## Background
Car-park operators want to charge cars that stand for hours in open bays. Drivers bring their own cable. The operators need an EV charging pedestal: a free-standing post, bolted to the ground, with one AC outlet. Many sites have a supply whose neutral and earth share one conductor (PEN), and nobody will drive earth rods.

## Goals
- Charge one car at 230 V single phase, 32 A, in Mode 3 (IEC 61851-1), from one Type 2 socket (IEC 62196-2).
- Hold the plug while charging, and give it back if the mains fails.
- Start by contactless card or over the network.
- Centres of socket and card point 750 to 1,250 mm above ground.
- Installing and service from the front, as the back may face a wall.
- 2,000 a year, at a works cost of 800 euros or less, tooling included.

## Constraints
- It stands on ground bases already laid: four M12 studs on 154.5 x 114.5 mm, 32 mm high. A 3 x 10 mm² supply cable, 18 mm thick, and two 6 mm data cables rise between them.
- At most 400 mm wide, 350 mm deep and 1,450 mm high with everything shut.
- At most 30 kg, so that two people can lower it over its cables.
- It withstands a 500 N shove at the top, a 400 N pull on the held plug, and 60 N at the edge of an open socket cover.
- IP54 with no plug in, IK10, outdoors from -30 to +50 °C.
- It trips at 30 mA AC and 6 mA DC leakage. If the PEN conductor breaks, metal that people can touch is cut off from it within 5 s.

## Design

## What the bay does to a post

The shove sets the foot. 500 N at 1,275 mm tips the post about the foot's rear edge, 157 mm behind the front studs: 500 x 1,275 / (2 x 157) = 2.0 kN on each.

The current sets the copper: 32 A in 10 mm² is 3.2 A/mm². I put the loss at 30 W. Over about 1 m² of steel above the plinth, at 5 W/m²K, that is 6 K, or 56 °C inside on a 50 °C day. Sun on a dark coat comes on top, so whether the post needs a fan or a lighter coat must be worked out against the devices' ratings before release.

## Four choices that shape everything

| Choice | Taken | Weighed against it | Why that loses |
|---|---|---|---|
| Body | 1.5 mm steel skin that is its own frame | 2.2 mm aluminium skin, equally stiff | Saves about 8 kg that the 30 kg limit does not ask for, and costs more in sheet and welding |
| | | Moulded panels on an inner frame | Moulds over a metre long, paid by 2,000 a year, and still a frame to buy |
| Socket | In the side wall | In the door | Three 10 mm² wires would flex each time the door opens |
| Door | Tilts forward on its lower edge and lifts out | Hinged at one side | The side edges lean about 2° sideways and 3° forward, so the door would swing by its own weight |
| Switchgear | Stock rail devices on a chassis | One power board of our own | We would have to get 32 A switching and fault breaking approved, for 2,000 a year |

The cost aim decides the first and last rows. A 2 mm skin would add 1.3 m² x 0.5 mm x 7.85 = 5 kg, and break the mass limit.

The post flares from 240 x 200 mm at the foot to 332 x 270 mm at the top, which puts the room where devices and socket are. The socket sits 915 mm up and the card reader about 1,114 mm.

## A dry room above a wet foot

A welded shelf 268 mm up parts the switchgear from the plinth. Four mitred channels behind the doorway form a gutter. Its inner lip presses into a foam ring on the door, squeezed from 8 to 5.2 mm, or 35%. Water that passes the door gap runs down the gutter and out through a cut-out in the sill.

The shelf has a hand hole and a slot. A socket spanner goes straight down through them to the anchor nuts, so the installer works from the front only. Two gasketed plates then close them and carry the cable glands. The cables are tied to a rail in the plinth, so no gland carries their pull.

The chassis is 170 x 650 mm. The doorway's clear window is 177 mm wide at its narrowest and 671 mm high, which leaves 3.6 mm at each side.

## A door without a hinge pin

Four tongues on a 3 mm stainless tab drop into a slotted receiver under the sill, and the door stands on the shoulders beside them. A wire stay goes taut at 28°; the tongues would stop the door at 30°. At about 12° it lifts out. The gap at the sill is 4 mm instead of 3, because the lower edge dips as the door tilts. A key turns a cam behind the frame, and the cam's ramp draws the door onto its foam.

## Holding a plug without a brake

A small gear motor turns an eccentric by half a turn. The eccentric moves a yoke and its 4 mm pin by 6 mm, from one dead centre to the other, so a push on the pin cannot turn the motor. At mid-stroke the force is 45 N·mm / 3 mm = 15 N, where I allow for 8 N; at the motor's current limit it is 75 / 3 = 25 N, and more near the dead centres, which yoke and pin must bear. Half a turn at 60 rpm takes 0.5 s.

The pin enters the well by 5.6 mm. Under 400 N it bends at 400 x 4.05 / 6.28 = 258 MPa, or 436 MPa with all the load at its tip, well below the 1,170 MPa at which 17-4PH hardened to H900 yields.

If the mains fails, a reserve of 0.17 F at 11.3 V holds 11 J. One release takes about 12 V x 0.1 A x 0.5 s = 0.6 J.

The earth sleeve stands foremost, line and neutral 3 mm behind it, the pilots 6 mm. Earth makes first, and the pilot parts before the power does.

## When the PEN conductor breaks

A normally open contactor parts line and neutral, and the earth just after them. A protection board, fed ahead of it, holds its coil only between 207 and 253 V; without power it falls open. Apart from the sheathed and sleeved supply cable, what stays live sits in a moulded insulating box, on blind bosses, so no screw passes its floor. A clear shield is its lid.

## What each piece is made of

| Pieces | Material | Process, and what it asks |
|---|---|---|
| Shells, roof, door and its stiffener, frame, shelf | DC01, 1.5 mm; shelf 2, stiffener 1 | Laser and brake, roof rolled; mitres cut square in the flat; welded, powder coated |
| Foot plate; cable rail, stay lug | S235, 6 mm; 4 mm | Laser |
| Door tab, receiver | 304, 3 mm | Laser, fold at 4 mm inner radius |
| Chassis, gland plates; switch brackets | Galvanised DX51D, 2 mm; 1.5 mm | Laser, fold; brackets stay flat; no coating step |
| Socket housing, contact cap, lock case and lid, eccentric | PA6-GF30 | Moulded, 0.6 to 1° of draft |
| Flap, reader cover, light lens | PC | Moulded, for impact |
| Yoke on its pin | Acetal on 17-4PH | Moulded over the turned pin |
| Inlet box, controller case | PC-ABS V0 | Moulded |
| Contacts | Phosphor bronze | Turned, slit, silver plated |
| Flat gaskets | Closed-cell EPDM | Die cut |
| Flap seal | Silicone | Moulded |
| Flap pin; flap spring | Stainless 303; 301 | Turned; coiled |
| Labels | PET film | Die cut |
| Circuit boards | FR4 | Etched, soldered |
| Touch shield | PC V0, 2 mm | Die cut, bent hot |

Small, intricate pieces earn their moulds at this volume; the large ones stay in sheet.

Bought: contactors, breaker with 30 mA type A trip, 6 mA DC sensor, meter, power supply, terminals, lock, motor, switches, glands, antenna, heater and vent.

## From weld jig to car park

1. Weld frame, receiver, shelf and foot into the front shell; add rear shell and roof; coat.
2. Fit gasket, labels, ducts, antenna and reader.
3. Crimp the contacts onto wires already threaded through their cap, close the socket, and screw it in from inside with the plug lock.
4. Build and wire the chassis on a bench, pass it through the doorway, and fasten it with four nuts.
5. Connect looms and socket, fit switches, straps, gland plates and the labelled shield, test, and hang the door.
6. On site, take off door, shield and gland plates, lower the post over the cables, tighten the anchors and tie the cables to their rail. Thread the gland plates on, screw them down and tighten the glands, connect the cables, then refit shield and door.

## Does it answer the brief?

| Target | Verdict |
|---|---|
| 400 x 350 x 1,450 mm | Met: about 345 x 277 x 1,275 over flap and antenna |
| 30 kg | About 27 kg by estimate; to be weighed |
| Socket and card point 750 to 1,250 mm | Met: 915 and 1,114 mm |
| Ground base | Met: 14 mm holes on the studs' centres; foot, washer and nut take 23 of the studs' 32 mm, and the cables rise through a 165 x 130 mm opening |
| Installing and service from the front | Missed in part: a new socket goes in at the side of the post; installing and work on the switchgear go through the doorway. The antenna sits on the front face beside the card reader, which costs 3% of the label: on the back, a new one would need reach behind the post. Its nut is reached through the doorway, 116 mm above the opening. Before release the buyer must say whether the socket may be changed from the side, where drivers need room anyway. |
| 32 A, Mode 3, card and network | Conductors at 3.2 A/mm²; temperature rise and function to be tested |
| 500 N shove | To be tested; 2.0 kN on each front stud |
| 400 N on the plug | To be tested; the pin holds by sum, the well's plastic wall round it and the socket's screw bosses are unproven and must be calculated first |
| 60 N on the open flap | To be tested; about 30 MPa on its four stops |
| Plug back on mains failure | To be tested; 11 J for 0.6 J |
| IP54, IK10, -30 to +50 °C | To be tested, the heat in full sun once its sum is done |
| 30 mA AC, 6 mA DC | By the devices' ratings; to be tested |
| PEN break, 5 s | To be tested |
| 800 euros | Not costed, which must be done with tooling before release; folded skin, stock rail devices and small moulds serve it |

Weak spots, all still open:
- The breaker isolates the charging path only. The inlet box stays live, so the supply must be cut and locked off upstream before the shield comes off. A yellow label on the shield, 120 x 60 mm, says so, since with the breaker off the post would pass for dead. The buyer is still to confirm that every site can lock off its supply; where it can't, the post needs an isolator ahead of its terminals.
- The hand release for a stuck plug lies behind the locked door. Ask the buyer who brings the key, and how soon; if nobody can, the release must be led outside.
- The socket's screws are reached only from inside. That suits work from the front, but if the buyer refuses a change from the side, the socket itself must be redesigned to go in from inside too.
- The left-to-right order of the socket's ways must be checked against the standard's sheet before the first socket is wired; the moulding is the same either way.

design.py (build123d, millimetres) builds the pieces and their assembly, and ends with product, the parts list, where each made piece names the folder of its shop programs. Its other words: bodies: what moves as one, the first standing still; joins: how the copies of a body hold; joints: a tree, each at 0 in the pose drawn; after: joints that move first; holds_by: the pair that keeps a setting, or hand, or load; flexible: thin and springy; stops: copies that meet at the end of a range; loops: pins that close a linkage; followers: pushed along until they touch; springs: their two ends; cables: drawn only; order: each copy with the way it comes from, and how far; show: about six seconds of the product at work; stands: false if it is held, hung or bolted down; mounted: what a wall, door or bench holds; along: threaded on before the wire is fixed; bends: pressed aside as the other moves; carries: the load of its use; yearly: how many are made in a year; spec: the ratings, loads, sizes and flows of such a product; turn: leaves its place by turning; drives: what moves each axis; tools: tool points with their payload; harnesses: wires and cables with their ends, holds and runs, cut to length. Part 1 of 5:

FILE: design.py
"""Ground-mounted AC charging pedestal with one Type 2 socket: 230 V, 32 A, 7.4 kW."""
from math import acos, atan, cos, degrees, radians, sin, tan

from build123d import *


# ---- Body. The origin is the middle of the foot.
HEIGHT = 1275
FOOT_W, FOOT_D = 240, 200
TOP_W, TOP_D = 332, 270
SHEET = 1.5  # skin, door and brackets; every bend's inner radius is one thickness
PLATE = 2  # shelf, gland plate and chassis
ROOF_FALL = 85  # one arc, level at the front edge
ROOF_EDGE = 0.6  # dressed corner weld round the roof
EAVES_CUT = ((35, 0), (90, 2))  # degrees round a rear corner, and the rise of the wall's top edge there
SEAM_Y = 70  # butt weld between the two shells
FOOT_T, BAR = 6, 4  # foot plate; cable rail and stay lug
ANCHOR_PITCH = (154.5, 114.5)  # the ground base's M12 studs
ANCHOR_HOLE, ANCHOR_L = 14, 32
FOOT_OPENING, FOOT_OPENING_CORNER = (165, 130), 35  # for the cables
SHELF_Z = 268  # underside of the dry room's floor
SHELF_OPENINGS, SHELF_OPENING_L = ((-93, 27), (61, 93)), 146  # x of a hand hole and a slot; a socket spanner has 15 round each anchor's axis
CABLE_RAIL_Y, CABLE_RAIL_Z, CABLE_RAIL_H, CABLE_RAIL_SLOT = 26, 125, 30, (12, 4)  # Y: its rear face
FLARE = degrees(atan((TOP_W - FOOT_W) / 2 / HEIGHT))
LEAN = degrees(atan((TOP_D - FOOT_D) / HEIGHT))
TAPER = degrees(atan(tan(radians(FLARE)) * cos(radians(LEAN))))  # of the front face's edges, in that face
ROOF_R = (TOP_D**2 + ROOF_FALL**2) / (2 * ROOF_FALL)
ROOF_SWEEP = degrees(atan(TOP_D / (ROOF_R - ROOF_FALL))) + 0.1  # laps the back's edge
BACK_Y = FOOT_D / 2
BROW_Y = BACK_Y - TOP_D

# ---- Doorway and door. x across, y up the front face from the sill, z out of the face.
SILL, DOORWAY_H = 262.5, 737
STILE = 22.5  # from the body's edge to the doorway
DOORWAY_R = 5
DOOR_GAP = 3
DOOR_RAISED = 1  # more gap at the sill, where the door's edge dips as it tilts
DOOR_DEPTH = 12.5
FRAME_DEPTH = 16.2  # to the frame's back, the cam lock's grip
FRAME_LAND, SILL_LAND = 20, 46  # from the doorway's edge to the frame's window
WALL_MITRE, LIP_MITRE = {-90: 0, -45: 0.45, 0: SHEET}, {0: -2 * SHEET, 35: -1.15, 70: 0, 90: 0}  # degrees round the bend: inset of the corner where the sheet ends
FRAME_SIDES = ("sill", "right jamb", "head", "left jamb")
DOOR_GASKET_T, DOOR_GASKET_W, DOOR_GASKET_ROOM = 8, 10, 5.2  # the frame's lip squeezes it by 35%
CORNER_REACH = 1.3  # the door's flanges run on past their bends and meet for the corner weld
LOCK_Y = 700
LOCK_HEAD, LOCK_HEAD_H = 23, 2.5
LOCK_D, LOCK_FLATS, LOCK_L, LOCK_PLUG, LOCK_PLUG_HEAD = 19, 16, 16, 13, 15
LOCK_HOLE_PLAY = 0.5  # the coat takes 0.24 of it
LOCK_RING, LOCK_GROOVE, LOCK_RING_Z = (10.5, 1.5), (10.7, 2), -6  # O-ring on the plug; its groove's diameter and width
CAM_L, CAM_W, CAM_T, CAM_SQUARE, CAM_TURN = 35, 16, 2, 6, 90
CAM_RAMP_Y, CAM_RAMP_ANGLE = 21, 12  # its tip is bent back, and draws the door onto the gasket ever more slowly
HINGE_T, HINGE_BEND = 3, 4  # thickness and inner radius of the door's tab and its receiver
TAB_W, TONGUES, TONGUE_W, TONGUE_PITCH = 150, 4, 25, 36  # the door stands on the shoulders beside its tongues
TAB_TOP, TAB_JOGGLE_Y, TAB_JOGGLE = 36, 24, 22  # the last in degrees
TAB_KNEE_Y, TONGUE_L, TONGUE_ANGLE = -7, 16, 15
TONGUE_LEAD, TONGUE_PLAY = 4, 1  # cut corners find the slots; room at each side, of which the coats take 0.24
PIVOT_Y, PIVOT_Z = -SHEET, -7.5  # front edge of the shoulders; ahead of it the door keeps enough flange to lie on the V-die
TAB_NOTCH_W = TAB_W + 0.6  # open to the edge of the door's lower flange
SILL_CUT_Y, SILL_CUT_Z = SHEET + 1, PIVOT_Z + 1.2  # the sill's cut-out for the tab runs right through the wall's bend
DOOR_TILT, DOOR_LIFT_TILT = 30, 12  # the tongues stop it at the first; it lifts out at the second
RECEIVER_W, RECEIVER_H, RECEIVER_SLOT, COATS = 190, 24, 6, 0.25  # COATS: room between two coated faces
STIFFENER_Y, STIFFENER_W, STIFFENER_H, STIFFENER_FLANGE, STIFFENER_T = (62, 670), 60, 20, 14, 1
STAY_Y, STAY_LUG_W, STAY_REACH, STAY_TILT = 560, 16, 30, 28  # REACH: of its stud, from the doorway's edge; taut at TILT degrees
STAY_D, STAY_BUSH = 3, (8, 10, 4)  # the coated rope; bore, outside and length of the bush in each eye
THUMB_NUT = (16, 11, 10)  # rim, hub and height; it frees the stay from the door
DOOR_EARTH_AT = (64, 330)  # some 90 above the sill when the door stands on the ground
TAMPER_YS = (540, 620)  # switches on the left jamb, high enough for the chassis to pass
BRACKET_W, BRACKET_X, BRACKET_PITCH = 32, 39, 18  # X: its end, from the doorway's edge
TAMPER_X, TAMPER_CASE, TAMPER_BUSH, TAMPER_NUT = 30, (14, 20, 24), (10, 6), (13, 2.5)  # X: the plunger, from the doorway's edge
PLUNGER_D, PLUNGER_L, TAMPER_TAG_PITCH = 6, 24, 9
PLUNGER_STROKE, PLUNGER_PRESSED = 9, 5  # it switches at 2; the 4 that are left exceed the 2.2 after which the door lands in its gutter
STUD_HOLE = 6.5  # clears an M4 weld stud's flange
TONGUE_SWING = radians(TONGUE_ANGLE + DOOR_TILT)
STOP_Z = PIVOT_Z + (TAB_KNEE_Y - PIVOT_Y) * sin(radians(DOOR_TILT)) - HINGE_T / 2 * (cos(radians(DOOR_TILT)) + cos(TONGUE_SWING)) - TONGUE_L * sin(TONGUE_SWING)

# ---- Label and card reader, measured up the front face from the ground.
LABEL_FROM, LABEL_H, LABEL_MARGIN, LABEL_R = 1010, 255, 30, 27
FILM = 0.25
READER_AT = (-56.5, 1115.5)
READER_W, READER_END_W, READER_H, READER_R = 73, 53, 142, 14
READER_SCREW_PITCH, READER_RECESS = 120, 9
READER_T, READER_RIM, READER_SEAT = 5.5, 2, 2.8  # SEAT: under the screw heads
READER_WINDOW = (51, 92, 5)  # in the steel, for the field
READER_BOARD, READER_BOSSES, READER_BOSS_L = (44, 78, 6), (32, 66), 2  # the board's loop lies in the steel's window
READER_BOSS, READER_PAD_D = (5, 1.8), 12  # outside and pilot hole; round each fixing screw
READER_RIB, READER_RIB_PITCH, READER_RIB_L = (86, 1.8), 47, 12  # two ribs pass the window and keep the cover flat on its gasket
READER_GASKET_T, READER_GASKET_ROOM = 3, 2  # foam, squeezed by 33%
WASHER_T, WASHER_ROOM = 1, 0.8  # sealing washers of lock, antenna, glands and vent
BOARD_T = 1.6
SCAN_LABEL, SCAN_LABEL_UP = (70, 50, 4), 110  # above the socket
ANTENNA_AT, ANTENNA_D, ANTENNA_H, ANTENNA_STUD_L = (-READER_AT[0], READER_AT[1]), 46, 15, 12  # beside the reader, so that it can be changed from the front

# ---- Socket. The origin is on its axis in the side's outer face: x to the rear, y up, z out.
SOCKET_Z = 915
SOCKET_Y = -25  # midway along the side
DRAFT, FINE_DRAFT = 1, 0.6  # degrees
WALL, RIB, ROOT_R, SEAT_R = 2.5, 1.5, 0.6, 0.3  # of the mouldings; ROOT_R rounds their inside corners, SEAT_R those in which a part seats
GATE_POST_D, READER_GATE_AT, SOCKET_GATE_AT = 2.6, (0, -42), (0, -24)  # hidden posts through which these two are moulded
SOCKET_GASKET_T, SOCKET_GASKET_ROOM = 2, 1.3  # foam, squeezed by 35%
LENS_R, LENS_H, LENS_EDGE = 59, 10, 3
LENS_BORE_R, LENS_WALL = 44, 1.8
LEDS, LED_R, LED_H = 16, 53, 4.4
RING_BOARD_R = (46.3, 56.7)
RING_POSTS, RING_POST_R, RING_POST_D, RING_PEG_D = 4, 48.8, 3, 1.6  # between the lamps and under the bezel
RING_PLUG_R, RING_PLUG_SLOT = sum(RING_BOARD_R) / 2, (15, 8, 2)  # through gasket and wall, below the socket
BEZEL_R, BEZEL_FLAT_R, BEZEL_EDGE_H, RIM_H = 51, 48, 11, 12.5
SKIRT_R = (LENS_BORE_R - 0.3 - RIB, LENS_BORE_R - 0.3)  # centres the lens and seals on the gasket
WELL_D, WELL_FLAT, WELL_DEPTH, TUBE_BELOW_RIM = 51.8, 18.9, 35.5, 8  # IEC 62196-2 Type 2 socket
POWER_WAYS = {"L": (-16, 0), "PE": (0, 0), "N": (16, 0)}  # IEC 62196-2
SPARE_WAYS = [(-8, -13.9), (8, -13.9)]  # L2 and L3, empty on a single phase
PILOT_WAYS = {"CP": (-8, 11.2), "PP": (8, 11.2)}  # IEC 62196-2: CP beside the line, PP beside the neutral
POWER = {"tube": 13.8, "pin": 6, "sleeve": 8.2, "room": 8.9, "collar": 11, "barrel": 7.5, "wire": 4.6, "ring": (8.5, 1.5), "groove": (8.9, 2)}  # diameters of a way, and its O-ring
PILOT = {"tube": 9.3, "pin": 3, "sleeve": 4.7, "room": 5.4, "collar": 6.5, "barrel": 3.5, "wire": 1.5, "ring": (5, 1), "groove": (5.2, 1.5)}
SLEEVES = {"Earth": (POWER, 0, 20), "Power": (POWER, 3, 20), "Pilot": (PILOT, 6, 16)}  # way, set-back and slits: earth makes first, the pilots last (IEC 62196-1)
COLLAR_ROOM, CONTACT_FLOAT, TUBE_NOSE = 8, 0.2, 2
SPIGOT_L = 4  # the cap enters each way behind its collar, for over 11 of creepage between the ways
WELL_LEAD_IN, TUBE_LEAD_IN = 1, 0.6  # chamfers that guide the plug
MOUTH_CHAMFER, RING_LEAD_IN = 0.8, (0.35, 1)  # for the plug's pin in front, for the O-ring behind
WAY_PLUG_D = 12.5  # squeezed into an empty way
DRAIN = (18, 3, 0.8)  # groove from the well's lowest point under the flap's seal
SLIT_ROOT, RELIEF_RUN_OUT, SLIT_W, BARREL_L, CRIMP_DEPTH = 2, 0.5, 0.6, 14, 11  # ROOT: the bore runs on past the slits
CONTACT_LAND, CONTACT_GRIP, CONTACT_RELIEF = 3, 0.1, 0.1  # the pin springs each finger out at its land and runs clear behind it
CONTACT_CHAMFER, DRILL_POINT = 0.25, 118
SHROUD_L = 11  # on the contact cap, round the crimps
CAP_SCREWS = [(-19.5, -11.25), (19.5, -11.25), (0, 17)]
SOCKET_HOLE, SOCKET_HOLE_FLAT, SOCKET_SCREW_PITCH = 59, 22.2, 51
SOCKET_BOSS, CAP_BOSS = (8, 3.3), (6.2, 2.3)  # outside and pilot hole, for thread-forming screws
FLAP_R, FLAP_EDGE_H, FLAP_CROWN_H = 45, 13, 26.3
FLAP_CROWN_R, FLAP_CROWN_ARC = 180, 11  # after so many degrees the crown turns down to the edge
HINGE_Y, HINGE_H, HINGE_PIN = 36, 17, 4
HINGE_PIN_L, HINGE_PIN_CHAMFER = 46, 0.4
LUG_BORE, KNUCKLE_BORE = HINGE_PIN - 0.04, HINGE_PIN + 0.2
LUG_R, LUG_FOOT_Y, KNUCKLE_R, KNUCKLE_TOPS = 4.2, 43.3, 4, (22.5, 20)
LUG_STOP, FLAP_STOP = (3.5, 5.5), (4, 6.3)
FLAP_STOP_X, FLAP_STOP_FOOT_Y = (1, 4.6), 46.5  # two ribs behind the spring
LUG_X, KNUCKLE_XS = (13.8, 18), ((8.7, 13.5), (18.3, HINGE_PIN_L / 2))  # each lug stands between two knuckles
FLAP_OPEN, FLAP_WALL = 105, 3.2
FINGER_NOTCH, NOTCH_LEAN = (17, 10, 5.5), 5  # under the lower edge, 6 clear of the bezel; its sides lean by so many degrees
SEAL_GROOVE, SEAL_RIB_H, SEAL_RIB_T = (23.6, 25.2), 16, 1.2  # radii between the two ribs that hold the seal
SPRING_WIRE, SPRING_D, SPRING_COILS, SPRING_PITCH = 1, 5.8, 13, 1.15
SPRING_LEGS, SPRING_PRELOAD = (8.5, 7.5), 55  # on the housing, in the flap; degrees
SPRING_SEAT = (3, 4, 1)  # pad under the leg on the housing
WELL_FLOOR = RIM_H - WELL_DEPTH
HOUSING_BACK = WELL_FLOOR - WALL
CONTACT_SEAT = HOUSING_BACK - COLLAR_ROOM
CAP_SEAT = CONTACT_SEAT - SPIGOT_L
TUBE_TIP = RIM_H - TUBE_BELOW_RIM
CONTACT_TIP, COLLAR_L = TUBE_TIP - TUBE_NOSE - CONTACT_SEAT - 2 * CONTACT_FLOAT, COLLAR_ROOM - CONTACT_FLOAT
SPRING_L = SPRING_COILS * SPRING_PITCH
SPRING_LEG_H = HINGE_H - SPRING_D / 2
SPRING_EYE, SPRING_EYE_D = (-SPRING_L / 2, SPRING_LEG_H + 0.2), SPRING_WIRE + 0.4  # x and z of the leg's hole in the flap
HEEL_Y, HEEL_WALL = HINGE_Y - LUG_R - 0.4, 2.5  # the flap's straight back, which carries the knuckles
SEAL_BORE, SEAL_LIP_H = SEAL_GROOVE[0] - 0.2, RIM_H - 0.6  # squeezed by 20%, its collar fills the groove to the floor; the bezel bends its thin lip back
SEAL_PROFILE = [(SEAL_BORE + out, SEAL_LIP_H + h) for out, h in ((0, 1.9), (0.8, 1.9), (4.3, 0), (5, 0), (5, 0.3), (2, 1.9), (2, 8), (0, 8))]

# ---- Plug lock. The origin is on the motor's axis in the side's inner face: x to the front, y up, z inward.
MOTOR_UP = 53  # above the socket's axis
STROKE, ECCENTRIC_D, ECCENTRIC_H, ECCENTRIC_WALL = 6, 13, 9.5, 2
RELEASE_L, RELEASE_W, RELEASE_HUB_R, RELEASE_ANGLE = 26, 6, 10.5, -60  # the eccentric's hand release lever; its angle with the pin withdrawn
RELEASE_GAP = (-14, 7)  # x from which the case's upper and lower wall stand clear of that lever
LOCK_PIN_D, LOCK_PIN_L, LOCK_PIN_Z, LOCK_PIN_TIP = 4, 28, 6, 19.3  # TIP: above the socket's axis, withdrawn
LOCK_WAY_D, LOCK_SEAL_D, LOCK_SEAL_L = LOCK_PIN_D + 0.5, 7, 10  # its way through the socket's well, and the sleeve that the case squeezes onto it by 14%
LOCK_PIN_CHAMFER, LOCK_PIN_GROOVE = 0.6, (3, 2, 2.5)  # diameter, width and distance from the end in the yoke
JOURNAL_D, YOKE_PLAY, YOKE_ROOM = 6, 0.15, 0.5  # the eccentric's outer bearing; each side of the eccentric; past each dead centre
CASE_FLOOR, CASE_H, LID_T = 2, 12.5, 3
CASE_X, CASE_Y, LOCK_CORNER_R = (-37, 9.2), (-20.5, 12.5), 0.8  # inside
YOKE_X, YOKE_Y, YOKE_T, YOKE_FINGER_X = (-12.2, 9), (-6, 12), 7.7, -21.5
LID_SCREWS = [(-21, 16.3), (-10, -24.3)]
LID_BOSS, CASE_EAR_D, CASE_FLANGE_Y, CASE_GUIDE_T = (5.4, 1.7), 12, -15, 2
MOTOR_W, MOTOR_T, MOTOR_GEARS, MOTOR_CAN, MOTOR_SCREW_PITCH = 12, 10, 9, 15, 9  # N20 gear motor
MOTOR_TAG_L, MOTOR_TAG_PITCH = 3, 8
SHAFT_D, SHAFT_FLAT, SHAFT_L = 3, 1, 10  # FLAT: from the axis
SWITCH_L, SWITCH_H, SWITCH_T, SWITCH_FOOT, SWITCH_PITCH = 19.8, 10.2, 6.4, 2.9, 9.5  # lever switch, about its holes
SWITCH_HINGE, SWITCH_LEVER, SWITCH_PLUNGER_X, SWITCH_TABS = (-8.6, 7.6), 16, -2.5, (-8, 0.8, 8)
SWITCH_TAG = (6.4, 3.2)  # length and width
SWITCH_POST_D, SWITCH_PEG_D = 4, 2.15  # in the lock case
LEVER_FREE, LEVER_TRAVEL = 12.5, 10.5  # degrees
LEVER_TIP = 8.75  # above the holes, pressed
LOCK_SWITCH_AT = (-26, YOKE_Y[1] - WALL - STROKE - LEVER_TIP + YOKE_PLAY, CASE_H - SWITCH_T)
LOCK_SEAL_Y = (WELL_FLAT - MOTOR_UP + CASE_Y[0] - LOCK_SEAL_L) / 2

# ---- Gland plates. Each passes between the sill and the fitted chassis.
GLAND_LAP, GLAND_PLATE_L, GLAND_FLANGE = 16, 174, 12  # LAP: beside its opening
GLAND_SCREW_PITCH = 110
GLAND_GASKET_T, GLAND_GASKET_ROOM = 3, 2  # foam, squeezed by 33%
GLAND_SPACER = (5.3, 8, GLAND_GASKET_ROOM)  # in the gasket, under each screw
SUPPLY_CABLE_D, DATA_CABLE_D, DATA_GLAND_X = 18, 6, 77
SUPPLY_GLAND_AT, VENT_AT, GLAND_EARTH_AT = (-36, CABLE_RAIL_Y + SUPPLY_CABLE_D / 2), (-50, -40), (0, -40)
DATA_GLANDS_AT = [(side * DATA_GLAND_X, CABLE_RAIL_Y - BAR - DATA_CABLE_D / 2) for side in (-1, 1)]
GLAND_M32 = {"d": 32, "thread": 10, "flats": 36, "hex": 7.4, "high": 31, "seal": 26.2, "cable": 21, "washer": 40, "nut": (41, 6)}  # nylon
GLAND_M16 = {"d": 16, "thread": 6, "flats": 18, "hex": 5, "high": 21, "seal": 12.2, "cable": 9, "washer": 21, "nut": (19, 2.8)}

# ---- Chassis. x across, y the height above ground, z from its face toward the door.
CHASSIS_W, CHASSIS_Y, CHASSIS_FLANGE = 170, (315, 965), 13  # passes the frame's window
CHASSIS_STUDS = [(x, y) for y in (330, 952) for x in (-70, 70)]
SPACER_L = 15
RAIL_W, RAIL_H, RAIL_TROUGH, RAIL_T, RAIL_SLOT_PITCH = 35, 7.5, 27, 1, 25  # IEC 60715 top-hat rail
RAILS = ((-77, 75), (-77, 150), (-82.5, 165))  # left end and length, by row
ROWS = (410, 525, 695)  # terminals; PEN contactor, fuses and power supply; breaker, meter and charging contactor
INLET_AT, INLET_BOX, INLET_H, INLET_WALL = (0, 483), (164, 234, 6), 68.5, 3.4  # insulating box round the two lower rows; WALL: at its root
INLET_SCREW_PITCH, INLET_EAR_W = (112, 248), 12  # outside its walls
INLET_SEAT, RAIL_BOSS_D, RAIL_INSERT = 10, 10.5, (6, 7)  # height of its blind bosses; diameter and length of their inserts
ROW_SEATS = (INLET_SEAT, INLET_SEAT, 0)
POLE, DEVICE_H, NOSE, SHOULDER, DEVICE_D, DEVICE_FOOT = 18, 85, 45, 44, 68, 5.5  # DIN 43880, from the rail's face
PORT_Z, PORT_DEPTH, AUX_PORT_Z, AUX_PITCH = 24, 8, 37, 5  # wire entries
TERMINAL_H, TERMINAL_D, END_STOP_W = 60, 51, 8
TERMINAL_X = {"L": -60, "N": -42, "PE": -24}  # and of the PEN contactor's poles
EARTH_TERMINAL, EARTH_TERMINAL_XS = (10, 48, 32, 33, 42), (22, 77)  # 10 mm2: width, height, shoulder, nose, depth
HEATER_FUSE_X, FUSE_X, SUPPLY_X = -6, 12, 47
BREAKER_X, TRIP_X, METER_X, CONTACTOR_X = -55, -28, -1, 54
MIRROR_W = POLE / 2  # the contactor's auxiliary contact
MIRROR_X = CONTACTOR_X - POLE - MIRROR_W / 2
END_STOPS = [(-73, -11), (-73, 25, 69), (-77,)]  # by row; the earth terminals' screwed feet end the top row
TOGGLE_AT, TOGGLE_SWING = (0, -6, 64), 60
SENSOR_AT, SENSOR_D, SENSOR_BORE, SENSOR_T, SENSOR_PITCH = (TRIP_X, 767), 36, 20, 14, 46
HEATER_AT, HEATER, HEATER_PITCH, HEATER_LEAD_X = (24, 340), (70, 24, 12), 60, 10
INLET_NOTCHES = {"supply cores": (TERMINAL_X["N"], -1, 54, 35), "heater lead": (HEATER_LEAD_X, -1, 7, 4),
                 "breaker feed": (TERMINAL_X["N"], 1, 50, 33), "12 V": (SUPPLY_X, 1, 7, 36)}  # x, lower or upper wall, width, floor
INLET_LOOM_NOTCH = (399, 7, 36)  # y, width and floor, in the right wall
PROTECTION_AT, PROTECTION_BOARD, PROTECTION_HOLES = (50, 422), (50, 84, 2), (42, 76)
EARTH_PAD_AT, EARTH_PAD_HOLE = (17.5, 30), 1.75  # on that board, for the surge stage's earth wire
CONTROLLER_AT = (0, 868)
BASE, BASE_H, CASE_WALL, BASE_SCREW_PITCH = (150, 140, 6), 11, 2, (100, 70)
CONTROLLER_BOARD, CONTROLLER_HOLES, BOARD_SEAT = (142, 112, 2), (130, 100), 9  # its plugs stand beside the lid
ANTENNA_JACKS, ANTENNA_JACK = {"wifi": (-60, 9.25), "mobile": (-60, 39)}, (7, 7, 8)  # SMA
LAN_AT, LAN_JACK = (-60.5, -10), (16, 16, 13.5)  # RJ45
LAN_PEG_Y, LAN_PEG_PITCH, LAN_PEG_HOLE = 3, 11.43, 3.2
LID, LID_H, LID_EAR_PITCH = (100, 118, 5), 24, (60, 126)
LID_EAR_W, LID_VENTS, LID_VENT, LID_VENT_PITCH = 9, 9, (16, 2.5), (7, 82)
BASE_BOSS, BASE_POST_D = (6, 2.3), 2.5
SHIELD_W, SHIELD_Y, SHIELD_SIDE, SHIELD_T, SHIELD_BEND = 170, (346, 794), 18, 2, 3
WARNING_LABEL, WARNING_Y = (120, 60, 4), 430  # on the shield, between its lower screws and windows
PILLARS, PILLAR_L = [(x, y) for y in (359, 607, 784) for x in (-74, 74)], 70
TIE_SLOTS, TIE_SLOT, TIE_SLOT_PITCH = [(68, 624), (6, SENSOR_AT[1])], (8, 3), 9  # pairs of slots for cable ties
DUCT_X, DUCT_Y, DUCT_L, DUCT_W, DUCT_H, DUCT_STUD_PITCH = 104, 605, 340, 25, 30, 140  # on the back wall
BODY_EARTH_AT = (25, -345)  # for the body's strap: on the side, from the socket
PLINTH_EARTH_AT = (36, 296)  # for the gland plate's strap: on the back wall, under the chassis
STRAP_EARTH_AT = (-10, -440)  # for the door's strap: on the side, from the socket
EARTH_FLANGE, EARTH_FLANGE_H, EARTH_STUD_L = 13, 1.5, 16  # the bare face for a ring lug
EARTH_SEATS = [EARTH_FLANGE_H] * 4 + [0]
TAIL_CLIP_AT, TAIL_CLIP_D, CLIP_T, CLIP_REACH = (15, -160), 13, 1.4, 14.5  # on the side, from the socket
TIE_MOUNT_W, TIE_MOUNT_H = 19, 4.6
SIDE_MOUNTS = {"ring": (1, 35, 870), "lock": (1, 50, 945), "tamper rear": (-1, 25, 860), "tamper front": (-1, -25, 845),
               "reader rear": (-1, -5, 950), "reader front": (-1, -100, 1030)}  # side, y and z of the tie mounts
BACK_MOUNTS = {"antenna upper": (-30, 1068), "antenna lower": (-58, 1000), "network": (-DUCT_X, 405), "load clamp": (DUCT_X + 6, 405)}  # x and z

CLINCH = {4: (5.4, 7.9), 5: (6.4, 8.7)}  # hole and body of a self-clinching nut, by thread
WELD_NUT_FLANGE, WELD_NUT_H, WELD_NUT_DEPTH = 12, 9, 7.8  # watertight, in a like hole, where a screw passes the dry room's wall
UP = (Align.CENTER, Align.CENTER, Align.MIN)
DOWN = (Align.CENTER, Align.CENTER, Align.MAX)

# ---- Where the modules lie.
FLIP, ON_WASHER = Rot(0, 180, 0), Pos(0, 0, WASHER_ROOM)
FRONT = Location((0, -FOOT_D / 2, 0), (90 + LEAN, 0, 0))
DOORWAY = FRONT * Pos(0, SILL)
READER = FRONT * Pos(*READER_AT)
ANTENNA = FRONT * Pos(*ANTENNA_AT)
SOCKET = Plane((FOOT_W / 2 + SOCKET_Z * tan(radians(FLARE)), SOCKET_Y, SOCKET_Z), (0, 1, 0), (cos(radians(FLARE)), 0, -sin(radians(FLARE)))).location
PLUG_LOCK = SOCKET * Pos(0, MOTOR_UP, -SHEET) * FLIP
PIN_IN_YOKE = Location((0, LOCK_PIN_TIP - MOTOR_UP, LOCK_PIN_Z - CASE_FLOOR), (-90, 0, 0))
BACK = Location((0, BACK_Y - SHEET, 0), (90, 0, 0))
CHASSIS = BACK * Pos(0, 0, SPACER_L + PLATE)
INLET = CHASSIS * Pos(*INLET_AT)
CONTROLLER = CHASSIS * Pos(*CONTROLLER_AT)
GLANDS = Pos(0, 0, SHELF_Z + PLATE + GLAND_GASKET_ROOM)
TAIL_CLIP = SOCKET * Pos(*TAIL_CLIP_AT, -SHEET) * FLIP * Rot(0, 0, -90)


# ---- Outlines and forms that several pieces share.
def grid(pitch, rows=2):
    """Two columns of points about the origin."""
    return [(side * pitch[0] / 2, (row - (rows - 1) / 2) * pitch[1]) for row in range(rows) for side in (-1, 1)]


def slope(length, angle=DRAFT):
    return abs(length) * tan(radians(angle))


def front_half(up):
    """Half the front face's width, so far up that face."""
    return FOOT_W / 2 + up * tan(radians(TAPER))


def doorway_corners(inset, raised=0):
    low, high = ((front_half(SILL + y) - STILE - inset / cos(radians(TAPER)), y) for y in (inset + raised, DOORWAY_H - inset))
    return [(-low[0], low[1]), low, high, (-high[0], high[1])]


def window_corners(inset):
    return doorway_corners(FRAME_LAND + inset, SILL_LAND - FRAME_LAND)


def frame_side(side):
    """On the frame's back at a corner of the doorway, with x along that side and y inward."""
    corners, k = doorway_corners(0), FRAME_SIDES.index(side)
    return Plane((*corners[k], -FRAME_DEPTH), Vector(corners[(k + 1) % 4]) - Vector(corners[k]), (0, 0, 1))


def jamb(y):
    """On the frame's back at the doorway's left edge, with y along that edge."""
    return DOORWAY * Pos(STILE - front_half(SILL + y), y, -FRAME_DEPTH) * Rot(0, 0, TAPER)


def on_side(side, y, z):
    """On the inner face of the left (-1) or right (1) wall, with y up that wall."""
    return Plane((side * (FOOT_W / 2 + slope(z, FLARE)), y, z), (0, -side, 0), (-side * cos(radians(FLARE)), 0, sin(radians(FLARE)))).location * Pos(0, 0, SHEET)


def on_rail(row, x):
    return CHASSIS * Pos(x, ROWS[row], ROW_SEATS[row] + RAIL_H)


def shelf_opening(xs):
    return oblong(xs, (-SHELF_OPENING_L / 2, SHELF_OPENING_L / 2), 8)


def gland_screws(*openings):
    return [(x, side * GLAND_SCREW_PITCH / 2) for left, right in openings for side in (-1, 1) for x in (left - GLAND_LAP / 2, right + GLAND_LAP / 2)]


def rail_seat(row):
    return CHASSIS * Pos(RAILS[row][0], ROWS[row], ROW_SEATS[row])


def rail_screws(*rows):
    """In the outer slots of those rows' rails."""
    return [(left + length / 2 + side * (length // RAIL_SLOT_PITCH - 1) * RAIL_SLOT_PITCH / 2, ROWS[row]) for row, (left, length) in enumerate(RAILS) if row in rows for side in (-1, 1)]


def outline(corners, radius=0):
    with BuildSketch() as shape:
        Polygon(*corners, align=None)
        if radius:
            fillet(shape.vertices(), radius)
    return shape.sketch


def oblong(xs, ys, radius=0):
    return outline([(xs[0], ys[0]), (xs[1], ys[0]), (xs[1], ys[1]), (xs[0], ys[1])], radius)


def rounded(size, inset=0):
    """A rectangle (width, height, corner radius) about the origin."""
    with BuildSketch() as shape:
        RectangleRounded(size[0] - 2 * inset, size[1] - 2 * inset, size[2] - inset)
    return shape.sketch


def flatted(radius, flat):
    """A circle with a flat on top."""
    with BuildSketch() as shape:
        Circle(radius)
        with Locations((0, flat + radius)):
            Rectangle(2 * radius, 2 * radius, mode=Mode.SUBTRACT)
    return shape.sketch


def hexagon(flats):
    with BuildSketch() as shape:
        RegularPolygon(flats / 2, 6, major_radius=False)
    return shape.sketch


def belted(*wheels):
    """The outline that a belt takes anticlockwise round these circles (centre, radius); a radius of 0 is a corner."""
    wheels = [(Vector(centre), radius) for centre, radius in wheels]
    outward = [(b - a).normalized().rotate(Axis.Z, -degrees(acos((r - s) / (b - a).length))) for (a, r), (b, s) in zip(wheels[-1:] + wheels, wheels)]
    with BuildSketch() as shape:
        with BuildLine():
            for k, (centre, radius) in enumerate(wheels):
                before, after = outward[k], outward[(k + 1) % len(wheels)]
                Line(wheels[k - 1][0] + before * wheels[k - 1][1], centre + before * radius)
                if radius:
                    RadiusArc(centre + before * radius, centre + after * radius, -radius)
        make_face()
    return shape.sketch


def folded(path, thickness, radius):
    """The section of a sheet folded along this middle line, with that inner radius."""
    points = [Vector(p) for p in path]
    ways = [(b - a).normalized() for a, b in zip(points, points[1:])]
    normals = [Vector(-w.Y, w.X) for w in ways]
    mitres = [(a + b) * (thickness / 2 / (1 + a.dot(b))) for a, b in zip(normals[:1] + normals, normals + normals[-1:])]
    with BuildSketch() as section:
        Polygon(*[p - m for p, m in zip(points, mitres)], *[p + m for p, m in zip(points, mitres)][::-1], align=None)
        for point, mitre, before, after in zip(points[1:], mitres[1:], ways, ways[1:]):
            inward = mitre if before.cross(after).Z > 0 else -mitre
            fillet(section.vertices().sort_by_distance(point - inward)[0], radius + thickness)
            fillet(section.vertices().sort_by_distance(point + inward)[0], radius)
    return section.sketch


def turned(*profile):
    """A solid of revolution about z, through points (radius, z)."""
    with BuildPart() as solid:
        revolve(Plane.XZ * outline(profile), Axis.Z)
    return solid.part


def boss(d, root, tip, angle=DRAFT):
    """A drafted round boss or core pin along z, d across at its tip."""
    return turned((0, root), (d / 2 + slope(tip - root, angle), root), (d / 2, tip), (0, tip))


def core_pin(d, root, tip):
    """The round-nosed pin that cores a pilot hole."""
    with BuildPart() as pin:
        add(boss(d, root, tip, FINE_DRAFT))
        fillet(pin.edges().filter_by(GeomType.CIRCLE).sort_by(SortBy.RADIUS)[0], ROOT_R)
    return pin.part


def roots(solid, *levels):
    """The inside corners where walls, ribs and bosses stand on the flat faces at those heights."""
    faces = solid.faces()
    floors = [face for face in faces.filter_by(Plane.XY) if any(abs(face.center().Z - z) < 0.01 for z in levels)]
    return [edge for floor in floors for wall in faces if (wall.center() - floor.center()).dot(floor.normal_at()) > 0.01 for edge in wall.edges() if edge in floor.edges()]


# ---- Welded body.
def column(inset):
    """The flaring column, so far inside the skin, running on past foot and roof."""
    levels = (-20, HEIGHT + 20)
    front = [-FOOT_D / 2 - z * tan(radians(LEAN)) + inset / cos(radians(LEAN)) for z in levels]
    side = [FOOT_W / 2 + z * tan(radians(FLARE)) - inset / cos(radians(FLARE)) for z in levels]
    with BuildPart() as solid:
        with BuildSketch(Plane.YZ):
            Polygon((front[0], levels[0]), (BACK_Y - inset, levels[0]), (BACK_Y - inset, levels[1]), (front[1], levels[1]), align=None)
        extrude(amount=TOP_W, both=True)
        with BuildSketch(Plane.XZ):
            Polygon((-side[0], levels[0]), (side[0], levels[0]), (side[1], levels[1]), (-side[1], levels[1]), align=None)
        extrude(amount=TOP_D, both=True, mode=Mode.INTERSECT)
        fillet(solid.edges().sort_by(SortBy.LENGTH)[-4:], 2 * SHEET - inset)
    return solid.part


def under_roof(y):
    """Height of the roof's underside."""
    return HEIGHT - ROOF_R + ((ROOF_R - SHEET) ** 2 - (y - BROW_Y) ** 2) ** 0.5


def walls(start, end, level_from):
    """The skin between two values of y, from the ground up to the roof; its top edge runs level behind level_from."""
    with BuildPart() as skin:
        add(column(0))
        add(column(SHEET), mode=Mode.SUBTRACT)
        with BuildSketch(Plane.YZ):
            with BuildLine():
                ThreePointArc(*[(y, under_roof(y)) for y in (start, (start + level_from) / 2, level_from)])
                Polyline((level_from, under_roof(level_from)), (TOP_D, under_roof(level_from)), (TOP_D, 0), (start, 0), (start, under_roof(start)))
            make_face()
        extrude(amount=TOP_W, both=True, mode=Mode.INTERSECT)
        split(bisect_by=Plane.XZ.offset(-end))
    return skin.part


def make_front_shell():
    with BuildPart() as shell:
        add(walls(BROW_Y - 1, SEAM_Y, BACK_Y))
        with BuildSketch(Plane(DOORWAY)):
            add(outline(doorway_corners(0), DOORWAY_R))
        with BuildSketch(Plane(READER)):
            add(rounded(READER_WINDOW))
            with GridLocations(0, READER_SCREW_PITCH, 1, 2):
                Circle(CLINCH[4][0] / 2)
        with BuildSketch(Plane(ANTENNA)):
            Circle(12.3 / 2)
        with BuildSketch(Plane(SOCKET)):
            add(flatted(SOCKET_HOLE / 2, SOCKET_HOLE_FLAT))
            with GridLocations(SOCKET_SCREW_PITCH, SOCKET_SCREW_PITCH, 2, 2):
                Circle(4.5 / 2)
            with Locations((0, -RING_PLUG_R)):
                add(rounded(RING_PLUG_SLOT))
        extrude(amount=2 * SHEET, both=True, mode=Mode.SUBTRACT)
    return shell.part


def make_rear_shell():
    eaves = under_roof(BACK_Y)
    corner = FOOT_W / 2 + slope(eaves, FLARE) - 2 * SHEET
    cuts = [Location((side * corner, BACK_Y - 2 * SHEET, eaves), (0, 0, -side * angle)) * (Plane.YZ * oblong((SHEET / 2, 3 * SHEET), (rise, 3 * SHEET)))
            for side in (-1, 1) for angle, rise in EAVES_CUT[::side]]
    with BuildPart() as shell:
        add(walls(SEAM_Y, BACK_Y + 1, BACK_Y))
        loft(cuts, ruled=True, mode=Mode.SUBTRACT)  # the top edge is cut square, and follows the roof round the corners
    return shell.part


def make_roof():
    """Rolled; it lies on the walls' edges. The origin is the middle of its front edge."""
    with BuildPart() as roof:
        with BuildSketch(Plane.XZ):
            Rectangle(TOP_W + 2, SHEET, align=(Align.CENTER, Align.MAX))
        revolve(axis=Axis((0, 0, -ROOF_R), (-1, 0, 0)), revolution_arc=ROOF_SWEEP)
        with BuildSketch(Plane.XZ):
            Polygon((-FOOT_W / 2, -HEIGHT), (FOOT_W / 2, -HEIGHT), (TOP_W - FOOT_W / 2, HEIGHT), (FOOT_W / 2 - TOP_W, HEIGHT), align=None)
        extrude(amount=2 * TOP_D, both=True, mode=Mode.INTERSECT)
        fillet(roof.faces().sort_by(SortBy.AREA)[-1].edges(), ROOF_EDGE)
    return roof.part


def inside_at(z):
    """The room inside the skin at that height."""
    half = FOOT_W / 2 + slope(z, FLARE) - SHEET
    return oblong((-half, half), (SHEET - FOOT_D / 2 - slope(z, LEAN), BACK_Y - SHEET), SHEET + 0.2)


def make_foot_plate():
    with BuildPart() as plate:
        extrude(inside_at(0), FOOT_T)
        with BuildSketch() as opening:
            Rectangle(*FOOT_OPENING)
            chamfer(opening.vertices(), FOOT_OPENING_CORNER)
            fillet(opening.vertices(), 10)
            with Locations(*grid(ANCHOR_PITCH)):
                Circle(ANCHOR_HOLE / 2)
        extrude(amount=FOOT_T, mode=Mode.SUBTRACT)
    return plate.part


def make_cable_rail():
    """Welded across the plinth; the incoming cables are tied to it, so that their glands carry no pull. The origin is the middle of its rear face."""
    low, high = ((FOOT_W / 2 + slope(CABLE_RAIL_Z + y, FLARE) - SHEET, y) for y in (-CABLE_RAIL_H / 2, CABLE_RAIL_H / 2))
    with BuildPart() as rail:
        with BuildSketch():
            Polygon((-low[0], low[1]), low, high, (-high[0], high[1]), align=None)
            for cable, places in ((SUPPLY_CABLE_D, [SUPPLY_GLAND_AT]), (DATA_CABLE_D, DATA_GLANDS_AT)):
                with Locations(*[(x, 0) for x, _ in places]), GridLocations(cable + CABLE_RAIL_SLOT[1], 0, 2, 1):
                    SlotOverall(*CABLE_RAIL_SLOT, rotation=90, mode=Mode.SUBTRACT)
        extrude(amount=BAR)
    return rail.part


def make_gland_shelf():
    """Seal-welded to the walls and round the door frame's sill."""
    frame_half = FOOT_W / 2 + slope(SHELF_Z + PLATE, FLARE) - STILE + SHEET
    frame_back = FRAME_DEPTH / cos(radians(LEAN)) - FOOT_D / 2 - slope(SHELF_Z, LEAN)
    with BuildPart() as shelf:
        with BuildSketch():
            add(inside_at(SHELF_Z))
            add(oblong((-frame_half, frame_half), (-FOOT_D, frame_back), 2 * SHEET), mode=Mode.SUBTRACT)
            for xs in SHELF_OPENINGS:
                add(shelf_opening(xs), mode=Mode.SUBTRACT)
            with Locations(*gland_screws(*SHELF_OPENINGS)):
                Circle(CLINCH[5][0] / 2, mode=Mode.SUBTRACT)
        extrude(amount=PLATE)
    return shelf.part


def frame_member(side, land=FRAME_LAND):
    """A gutter between a wall, which is welded behind the doorway, and a lip, which meets the door's gasket. Its mitres are cut in the flat, square to the sheet."""
    plane, k = frame_side(side), FRAME_SIDES.index(side)
    wall = FRAME_DEPTH - SHEET

    def across(centre, angle, corners, lift=0):
        """The cut through the sheet so many degrees round the bend about that y, from mitre to mitre."""
        ends = [plane.to_local_coords(Vector(corners[n % 4])).X for n in (k, k + 1)]
        return Location((0, centre, 2 * SHEET + lift), (angle - 90, 0, 0)) * oblong(ends, (SHEET / 2, 3 * SHEET))

    wall_bend = [(SHEET, angle, doorway_corners(inset)) for angle, inset in WALL_MITRE.items()]
    lip_bend = [(land - 2 * SHEET, angle, window_corners(inset)) for angle, inset in LIP_MITRE.items()]
    cuts = [across(*wall_bend[0], wall), *[across(*cut) for cut in wall_bend + lip_bend], across(*lip_bend[-1], wall)]
    with BuildPart() as member:
        with BuildSketch(Plane.YZ):
            add(folded([(-SHEET / 2, wall), (-SHEET / 2, SHEET / 2), (land - SHEET / 2, SHEET / 2), (land - SHEET / 2, wall - DOOR_GASKET_ROOM)], SHEET, SHEET))
        extrude(amount=HEIGHT, both=True)
        loft(cuts, ruled=True, mode=Mode.INTERSECT)
    return member.part


def make_door_frame_sill():
    """The door's tab passes its cut-out, through which the gutter drains into the plinth. The wall is folded only beside the cut-out, where it is whole."""
    with BuildPart() as sill:
        add(frame_member("sill", SILL_LAND))
        with Locations((front_half(SILL) - STILE, 0, FRAME_DEPTH + SILL_CUT_Z)):
            Box(TAB_W + 4 * TONGUE_PLAY, 2 * SILL_CUT_Y, FRAME_DEPTH, align=DOWN, mode=Mode.SUBTRACT)
    return sill.part


def make_door_frame_right_jamb():
    return frame_member("right jamb")


def make_door_frame_head():
    return frame_member("head")


def make_door_frame_left_jamb():
    return frame_member("left jamb")


def make_hinge_receiver():
    """Welded under the sill. The tab's tongues pass its slots and stop on its flange."""
    with BuildPart() as receiver:
        with BuildSketch(Plane.YZ):
            add(folded([(PIVOT_Y - HINGE_T / 2, -SHEET), (PIVOT_Y - HINGE_T / 2, STOP_Z - HINGE_T / 2), (PIVOT_Y - RECEIVER_H, STOP_Z - HINGE_T / 2)], HINGE_T, HINGE_BEND))
        extrude(amount=RECEIVER_W / 2, both=True)
        with Locations((0, PIVOT_Y, PIVOT_Z + COATS)), GridLocations(TONGUE_PITCH, 0, TONGUES, 1):
            Box(TONGUE_W + 2 * TONGUE_PLAY, 3 * HINGE_T, RECEIVER_SLOT, align=DOWN, mode=Mode.SUBTRACT)
    return receiver.part


# ---- Door.
def make_door():
    """A tray with four folded flanges, which reach into the frame's gutter."""
    flat = [Vector(p) for p in doorway_corners(DOOR_GAP + 2 * SHEET, DOOR_RAISED)]
    with BuildPart() as door:
        extrude(outline(doorway_corners(DOOR_GAP, DOOR_RAISED)), -DOOR_DEPTH)
        fillet(door.edges().group_by(Axis.Z)[-1], 2 * SHEET)
        with BuildPart(mode=Mode.SUBTRACT) as room:
            extrude(Pos(0, 0, -SHEET) * outline(doorway_corners(DOOR_GAP + SHEET, DOOR_RAISED)), -DOOR_DEPTH)
            fillet(room.edges().group_by(Axis.Z)[-1], SHEET)
        for k, corner in enumerate(flat):  # corner notches, outside the gasket; they are welded and dressed for the look
            a, b = (corner - flat[k - 1]).normalized(), (corner - flat[(k + 1) % 4]).normalized()
            out_a, out_b = Vector(a.Y, -a.X), Vector(-b.Y, b.X)
            ends = [[corner + along * CORNER_REACH + out * d for d in (SHEET - 0.1, 2 * SHEET, 4 * SHEET)] for along, out in ((a, out_a), (b, out_b))]
            extrude(outline(ends[0] + ends[1][::-1]), 2 * DOOR_DEPTH, both=True, mode=Mode.SUBTRACT)
            extrude(outline([corner, *ends[0][1:], *ends[1][:0:-1]]), 2 * SHEET, both=True, mode=Mode.SUBTRACT)  # the bends end in a mitre
        with BuildSketch():  # cam lock cut-out, with two flats
            with Locations((0, LOCK_Y)):
                Circle((LOCK_D + LOCK_HOLE_PLAY) / 2)
                Rectangle(LOCK_FLATS + LOCK_HOLE_PLAY, 2 * LOCK_D, mode=Mode.INTERSECT)
        extrude(amount=-SHEET, mode=Mode.SUBTRACT)
        with Locations((0, DOOR_GAP + DOOR_RAISED, PIVOT_Z)):  # the tab lies in this notch, and is welded along it
            Box(TAB_NOTCH_W, 4 * SHEET, DOOR_DEPTH, align=DOWN, mode=Mode.SUBTRACT)
    return door.part


def tab_path():
    """The door tab's middle line, (y, z)."""
    on_door, standing = -SHEET - HINGE_T / 2, PIVOT_Z - HINGE_T / 2
    tip = (TAB_KNEE_Y - TONGUE_L * cos(radians(TONGUE_ANGLE)), standing - TONGUE_L * sin(radians(TONGUE_ANGLE)))
    return [(TAB_TOP, on_door), (TAB_JOGGLE_Y, on_door), (TAB_JOGGLE_Y - (on_door - standing) / tan(radians(TAB_JOGGLE)), standing), (TAB_KNEE_Y, standing), tip]

def make_door_tab():
    with BuildPart() as tab:
        with BuildSketch(Plane.YZ):
            add(folded(tab_path(), HINGE_T, HINGE_BEND))
        extrude(amount=TAB_W / 2, both=True)
        with BuildSketch():  # shoulders
            with Locations((0, PIVOT_Y - TONGUE_L)):
                Rectangle(TAB_W, 2 * TONGUE_L)
                with GridLocations(TONGUE_PITCH, 0, TONGUES, 1):
                    Rectangle(TONGUE_W, 2 * TONGUE_L, mode=Mode.SUBTRACT)
        extrude(amount=-FRAME_DEPTH, mode=Mode.SUBTRACT)
        chamfer([edge for tip in tab.faces().group_by(Axis.Y)[0] for edge in tip.edges().sort_by(SortBy.LENGTH)[:2]], TONGUE_LEAD)
    return tab.part


def make_door_stiffener():
    """A top hat from the tab to the lock; it keeps the door from bowing off its gasket. The origin is the middle of its lower end."""
    web, edge, low, high = (STIFFENER_W - STIFFENER_T) / 2, STIFFENER_W / 2 + STIFFENER_FLANGE, -STIFFENER_T / 2, STIFFENER_T / 2 - STIFFENER_H
    with BuildPart() as stiffener:
        with BuildSketch(Plane.XZ):
            add(folded([(-edge, low), (-web, low), (-web, high), (web, high), (web, low), (edge, low)], STIFFENER_T, STIFFENER_T))
        extrude(amount=STIFFENER_Y[0] - STIFFENER_Y[1])
    return stiffener.part


def make_stay_lug():
    """Welded on edge to the right jamb's back and to the wall. The origin is the foot of its stud."""
    with BuildPart() as lug:
        with BuildSketch():
            Circle(STAY_LUG_W / 2)
            Rectangle(STAY_REACH + STILE - SHEET, STAY_LUG_W, align=(Align.MIN, Align.CENTER))
        extrude(amount=-BAR)
    return lug.part


def make_door_gasket():
    """An endless ring on the door's inner face, centred on the frame's lip."""
    with BuildPart() as gasket:
        with BuildSketch():
            add(outline(window_corners(-(DOOR_GASKET_W + SHEET) / 2), DOORWAY_R))
            add(outline(window_corners((DOOR_GASKET_W - SHEET) / 2), DOORWAY_R), mode=Mode.SUBTRACT)
        extrude(amount=DOOR_GASKET_T)
    return gasket.part


def make_switch_bracket():
    with BuildPart() as bracket:
        extrude(oblong((SHEET, BRACKET_X), (-BRACKET_W / 2, BRACKET_W / 2), 3), -SHEET)
        with Locations((FRAME_LAND / 2, 0)), GridLocations(0, BRACKET_PITCH, 1, 2):
            Hole(STUD_HOLE / 2)
        with Locations((TAMPER_X, 0)):
            Hole(TAMPER_BUSH[0] / 2 + 0.15)
    return bracket.part


def make_door_switch():
    """Plunger switch: the shoulder under its threaded bush lies on z = 0."""
    with BuildPart() as switch:
        extrude(rounded((*TAMPER_CASE[:2], 1.5)), -TAMPER_CASE[2])
        Cylinder(TAMPER_BUSH[0] / 2, TAMPER_BUSH[1], align=UP)
        with Locations((0, 0, FRAME_DEPTH - PLUNGER_L + PLUNGER_PRESSED - PLUNGER_STROKE)):
            Cylinder(PLUNGER_D / 2 + 0.1, PLUNGER_L, align=UP, mode=Mode.SUBTRACT)
        with Locations((0, 0, -TAMPER_CASE[2])), GridLocations(0, TAMPER_TAG_PITCH, 1, 2):
            Box(SWITCH_TAG[1], 0.5, SWITCH_TAG[0], align=DOWN)
    return switch.part


def make_door_switch_plunger():
    """The origin is its tip."""
    with BuildPart() as plunger:
        Cylinder(PLUNGER_D / 2, PLUNGER_L, align=DOWN)
        fillet(plunger.edges().group_by(Axis.Z)[-1], PLUNGER_D / 3)
    return plunger.part


# ---- Labels and card reader.
def barrel_outline(inset=0):
    with BuildSketch() as shape:
        with BuildLine():
            for side in (-1, 1):
                ThreePointArc((side * READER_END_W / 2, -READER_H / 2), (side * READER_W / 2, 0), (side * READER_END_W / 2, READER_H / 2))
                Line((-READER_END_W / 2, side * READER_H / 2), (READER_END_W / 2, side * READER_H / 2))
        make_face()
        fillet(shape.vertices(), READER_R)
        if inset:
            offset(amount=-inset)
    return shape.sketch


def make_instruction_label():
    """The origin is the middle of its lower edge."""
    low, high = (front_half(up) - LABEL_MARGIN for up in (LABEL_FROM, LABEL_FROM + LABEL_H))
    with BuildPart() as label:
        with BuildSketch():
            add(outline([(-low, 0), (low, 0), (high, LABEL_H), (-high, LABEL_H)], LABEL_R))
            with Locations((READER_AT[0], READER_AT[1] - LABEL_FROM)):
                add(barrel_outline(-0.3), mode=Mode.SUBTRACT)
            with Locations((ANTENNA_AT[0], ANTENNA_AT[1] - LABEL_FROM)):
                Circle(ANTENNA_D / 2 + 0.3, mode=Mode.SUBTRACT)
        extrude(amount=FILM)
    return label.part


def make_scan_label():
    with BuildPart() as label:
        extrude(rounded(SCAN_LABEL), FILM)
    return label.part


def make_warning_label():
    """It says that the inlet box stays live with the breaker off: cut and lock off the supply upstream before this shield comes off."""
    with BuildPart() as label:
        extrude(rounded(WARNING_LABEL), FILM)
    return label.part


def make_reader_cover():
    with BuildPart() as cover:
        extrude(barrel_outline(), READER_T)
        draft(cover.faces().filter_by(Plane.XY, reverse=True), Plane.XY, DRAFT)
        fillet(cover.edges().group_by(Axis.Z)[-1], READER_RIM)
        extrude(barrel_outline(READER_RIM), READER_GASKET_ROOM, mode=Mode.SUBTRACT)
        with GridLocations(0, READER_SCREW_PITCH, 1, 2):
            Cylinder(READER_PAD_D / 2, READER_GASKET_ROOM, align=UP)  # bears on the steel and limits the squeeze
            add(turned((0, 0), (2.25, 0), (2.25, READER_SEAT), (READER_RECESS / 2 - 0.2, READER_SEAT), (READER_RECESS / 2, READER_T), (0, READER_T)), mode=Mode.SUBTRACT)
        with Locations(*grid(READER_BOSSES)):
            add(boss(READER_BOSS[0], READER_GASKET_ROOM, -READER_BOSS_L))
            add(core_pin(READER_BOSS[1], -READER_BOSS_L, READER_T - READER_RIM), mode=Mode.SUBTRACT)
        with Locations(READER_GATE_AT):
            add(boss(GATE_POST_D, READER_GASKET_ROOM, -READER_RIB_L))
        with BuildSketch(Plane.XY.offset(-READER_RIB_L)):
            with GridLocations(READER_RIB_PITCH, 0, 2, 1):
                SlotOverall(*READER_RIB, rotation=90)
        extrude(amount=READER_RIB_L + READER_GASKET_ROOM, taper=-FINE_DRAFT)
        fillet(roots(cover, READER_GASKET_ROOM), ROOT_R)
    return cover.part


def make_reader_gasket():
    with BuildPart() as gasket:
        with BuildSketch():
            add(barrel_outline(READER_RIM + ROOT_R))
            add(rounded(READER_WINDOW), mode=Mode.SUBTRACT)
            with GridLocations(0, READER_SCREW_PITCH + 2 * READER_RECESS, 1, 2):  # notches round the screw bosses
                SlotCenterToCenter(2 * READER_RECESS, READER_PAD_D + 2 * ROOT_R, rotation=90, mode=Mode.SUBTRACT)
        extrude(amount=READER_GASKET_T)
    return gasket.part


def board(size, pitch, hole):
    with BuildPart() as pcb:
        extrude(rounded(size), BOARD_T)
        with Locations(*grid(pitch)):
            Hole(hole / 2)
    return pcb.part


def make_reader_board():
    return board(READER_BOARD, READER_BOSSES, 2.6)


# ---- Type 2 socket.
def well(grow, top, bottom):
    """The well's flatted round, so much larger than the standard's at half depth, narrowing inward."""
    wider = grow + slope(top - (RIM_H + WELL_FLOOR) / 2, FINE_DRAFT)
    with BuildPart() as solid:
        add(boss(WELL_D + 2 * (wider - slope(top - bottom, FINE_DRAFT)), top, bottom, FINE_DRAFT))
        split(bisect_by=Plane((0, WELL_FLAT + wider, top), z_dir=(0, -1, tan(radians(FINE_DRAFT)))))
    return solid.part


def way_core(way):
    """The stepped bore of one contact way: mouth, room for the sleeve, room for the collar and its O-ring."""
    mouth, sleeve, collar = way["pin"] / 2 + 0.3, way["room"] / 2, way["collar"] / 2 + 0.1
    nose, entry = TUBE_TIP - TUBE_NOSE, collar + slope(COLLAR_ROOM + SPIGOT_L, FINE_DRAFT)
    with BuildPart() as core:
        with BuildSketch(Plane.XZ) as section:
            Polygon((0, CAP_SEAT), (entry + RING_LEAD_IN[0], CAP_SEAT), (entry, CAP_SEAT + RING_LEAD_IN[1]), (collar, HOUSING_BACK), (sleeve + slope(nose - HOUSING_BACK, FINE_DRAFT), HOUSING_BACK),
                    (sleeve, nose), (mouth, nose), (mouth, TUBE_TIP - MOUTH_CHAMFER), (mouth + MOUTH_CHAMFER, TUBE_TIP), (0, TUBE_TIP), align=None)
            for corner, radius in (((collar, HOUSING_BACK), SEAT_R), ((sleeve, nose), ROOT_R)):
                fillet(section.vertices().sort_by_distance(corner)[0], radius)
        revolve(axis=Axis.Z)
    return core.part


def open_heel(reach):
    """A point (y, z) on the open flap's heel, so far from the pin along it."""
    heel = HINGE_Y - HEEL_Y + slope(HINGE_H - FLAP_EDGE_H)
    return Vector(HINGE_Y, HINGE_H) + Vector(-heel, reach).rotate(Axis.Z, DRAFT - FLAP_OPEN)
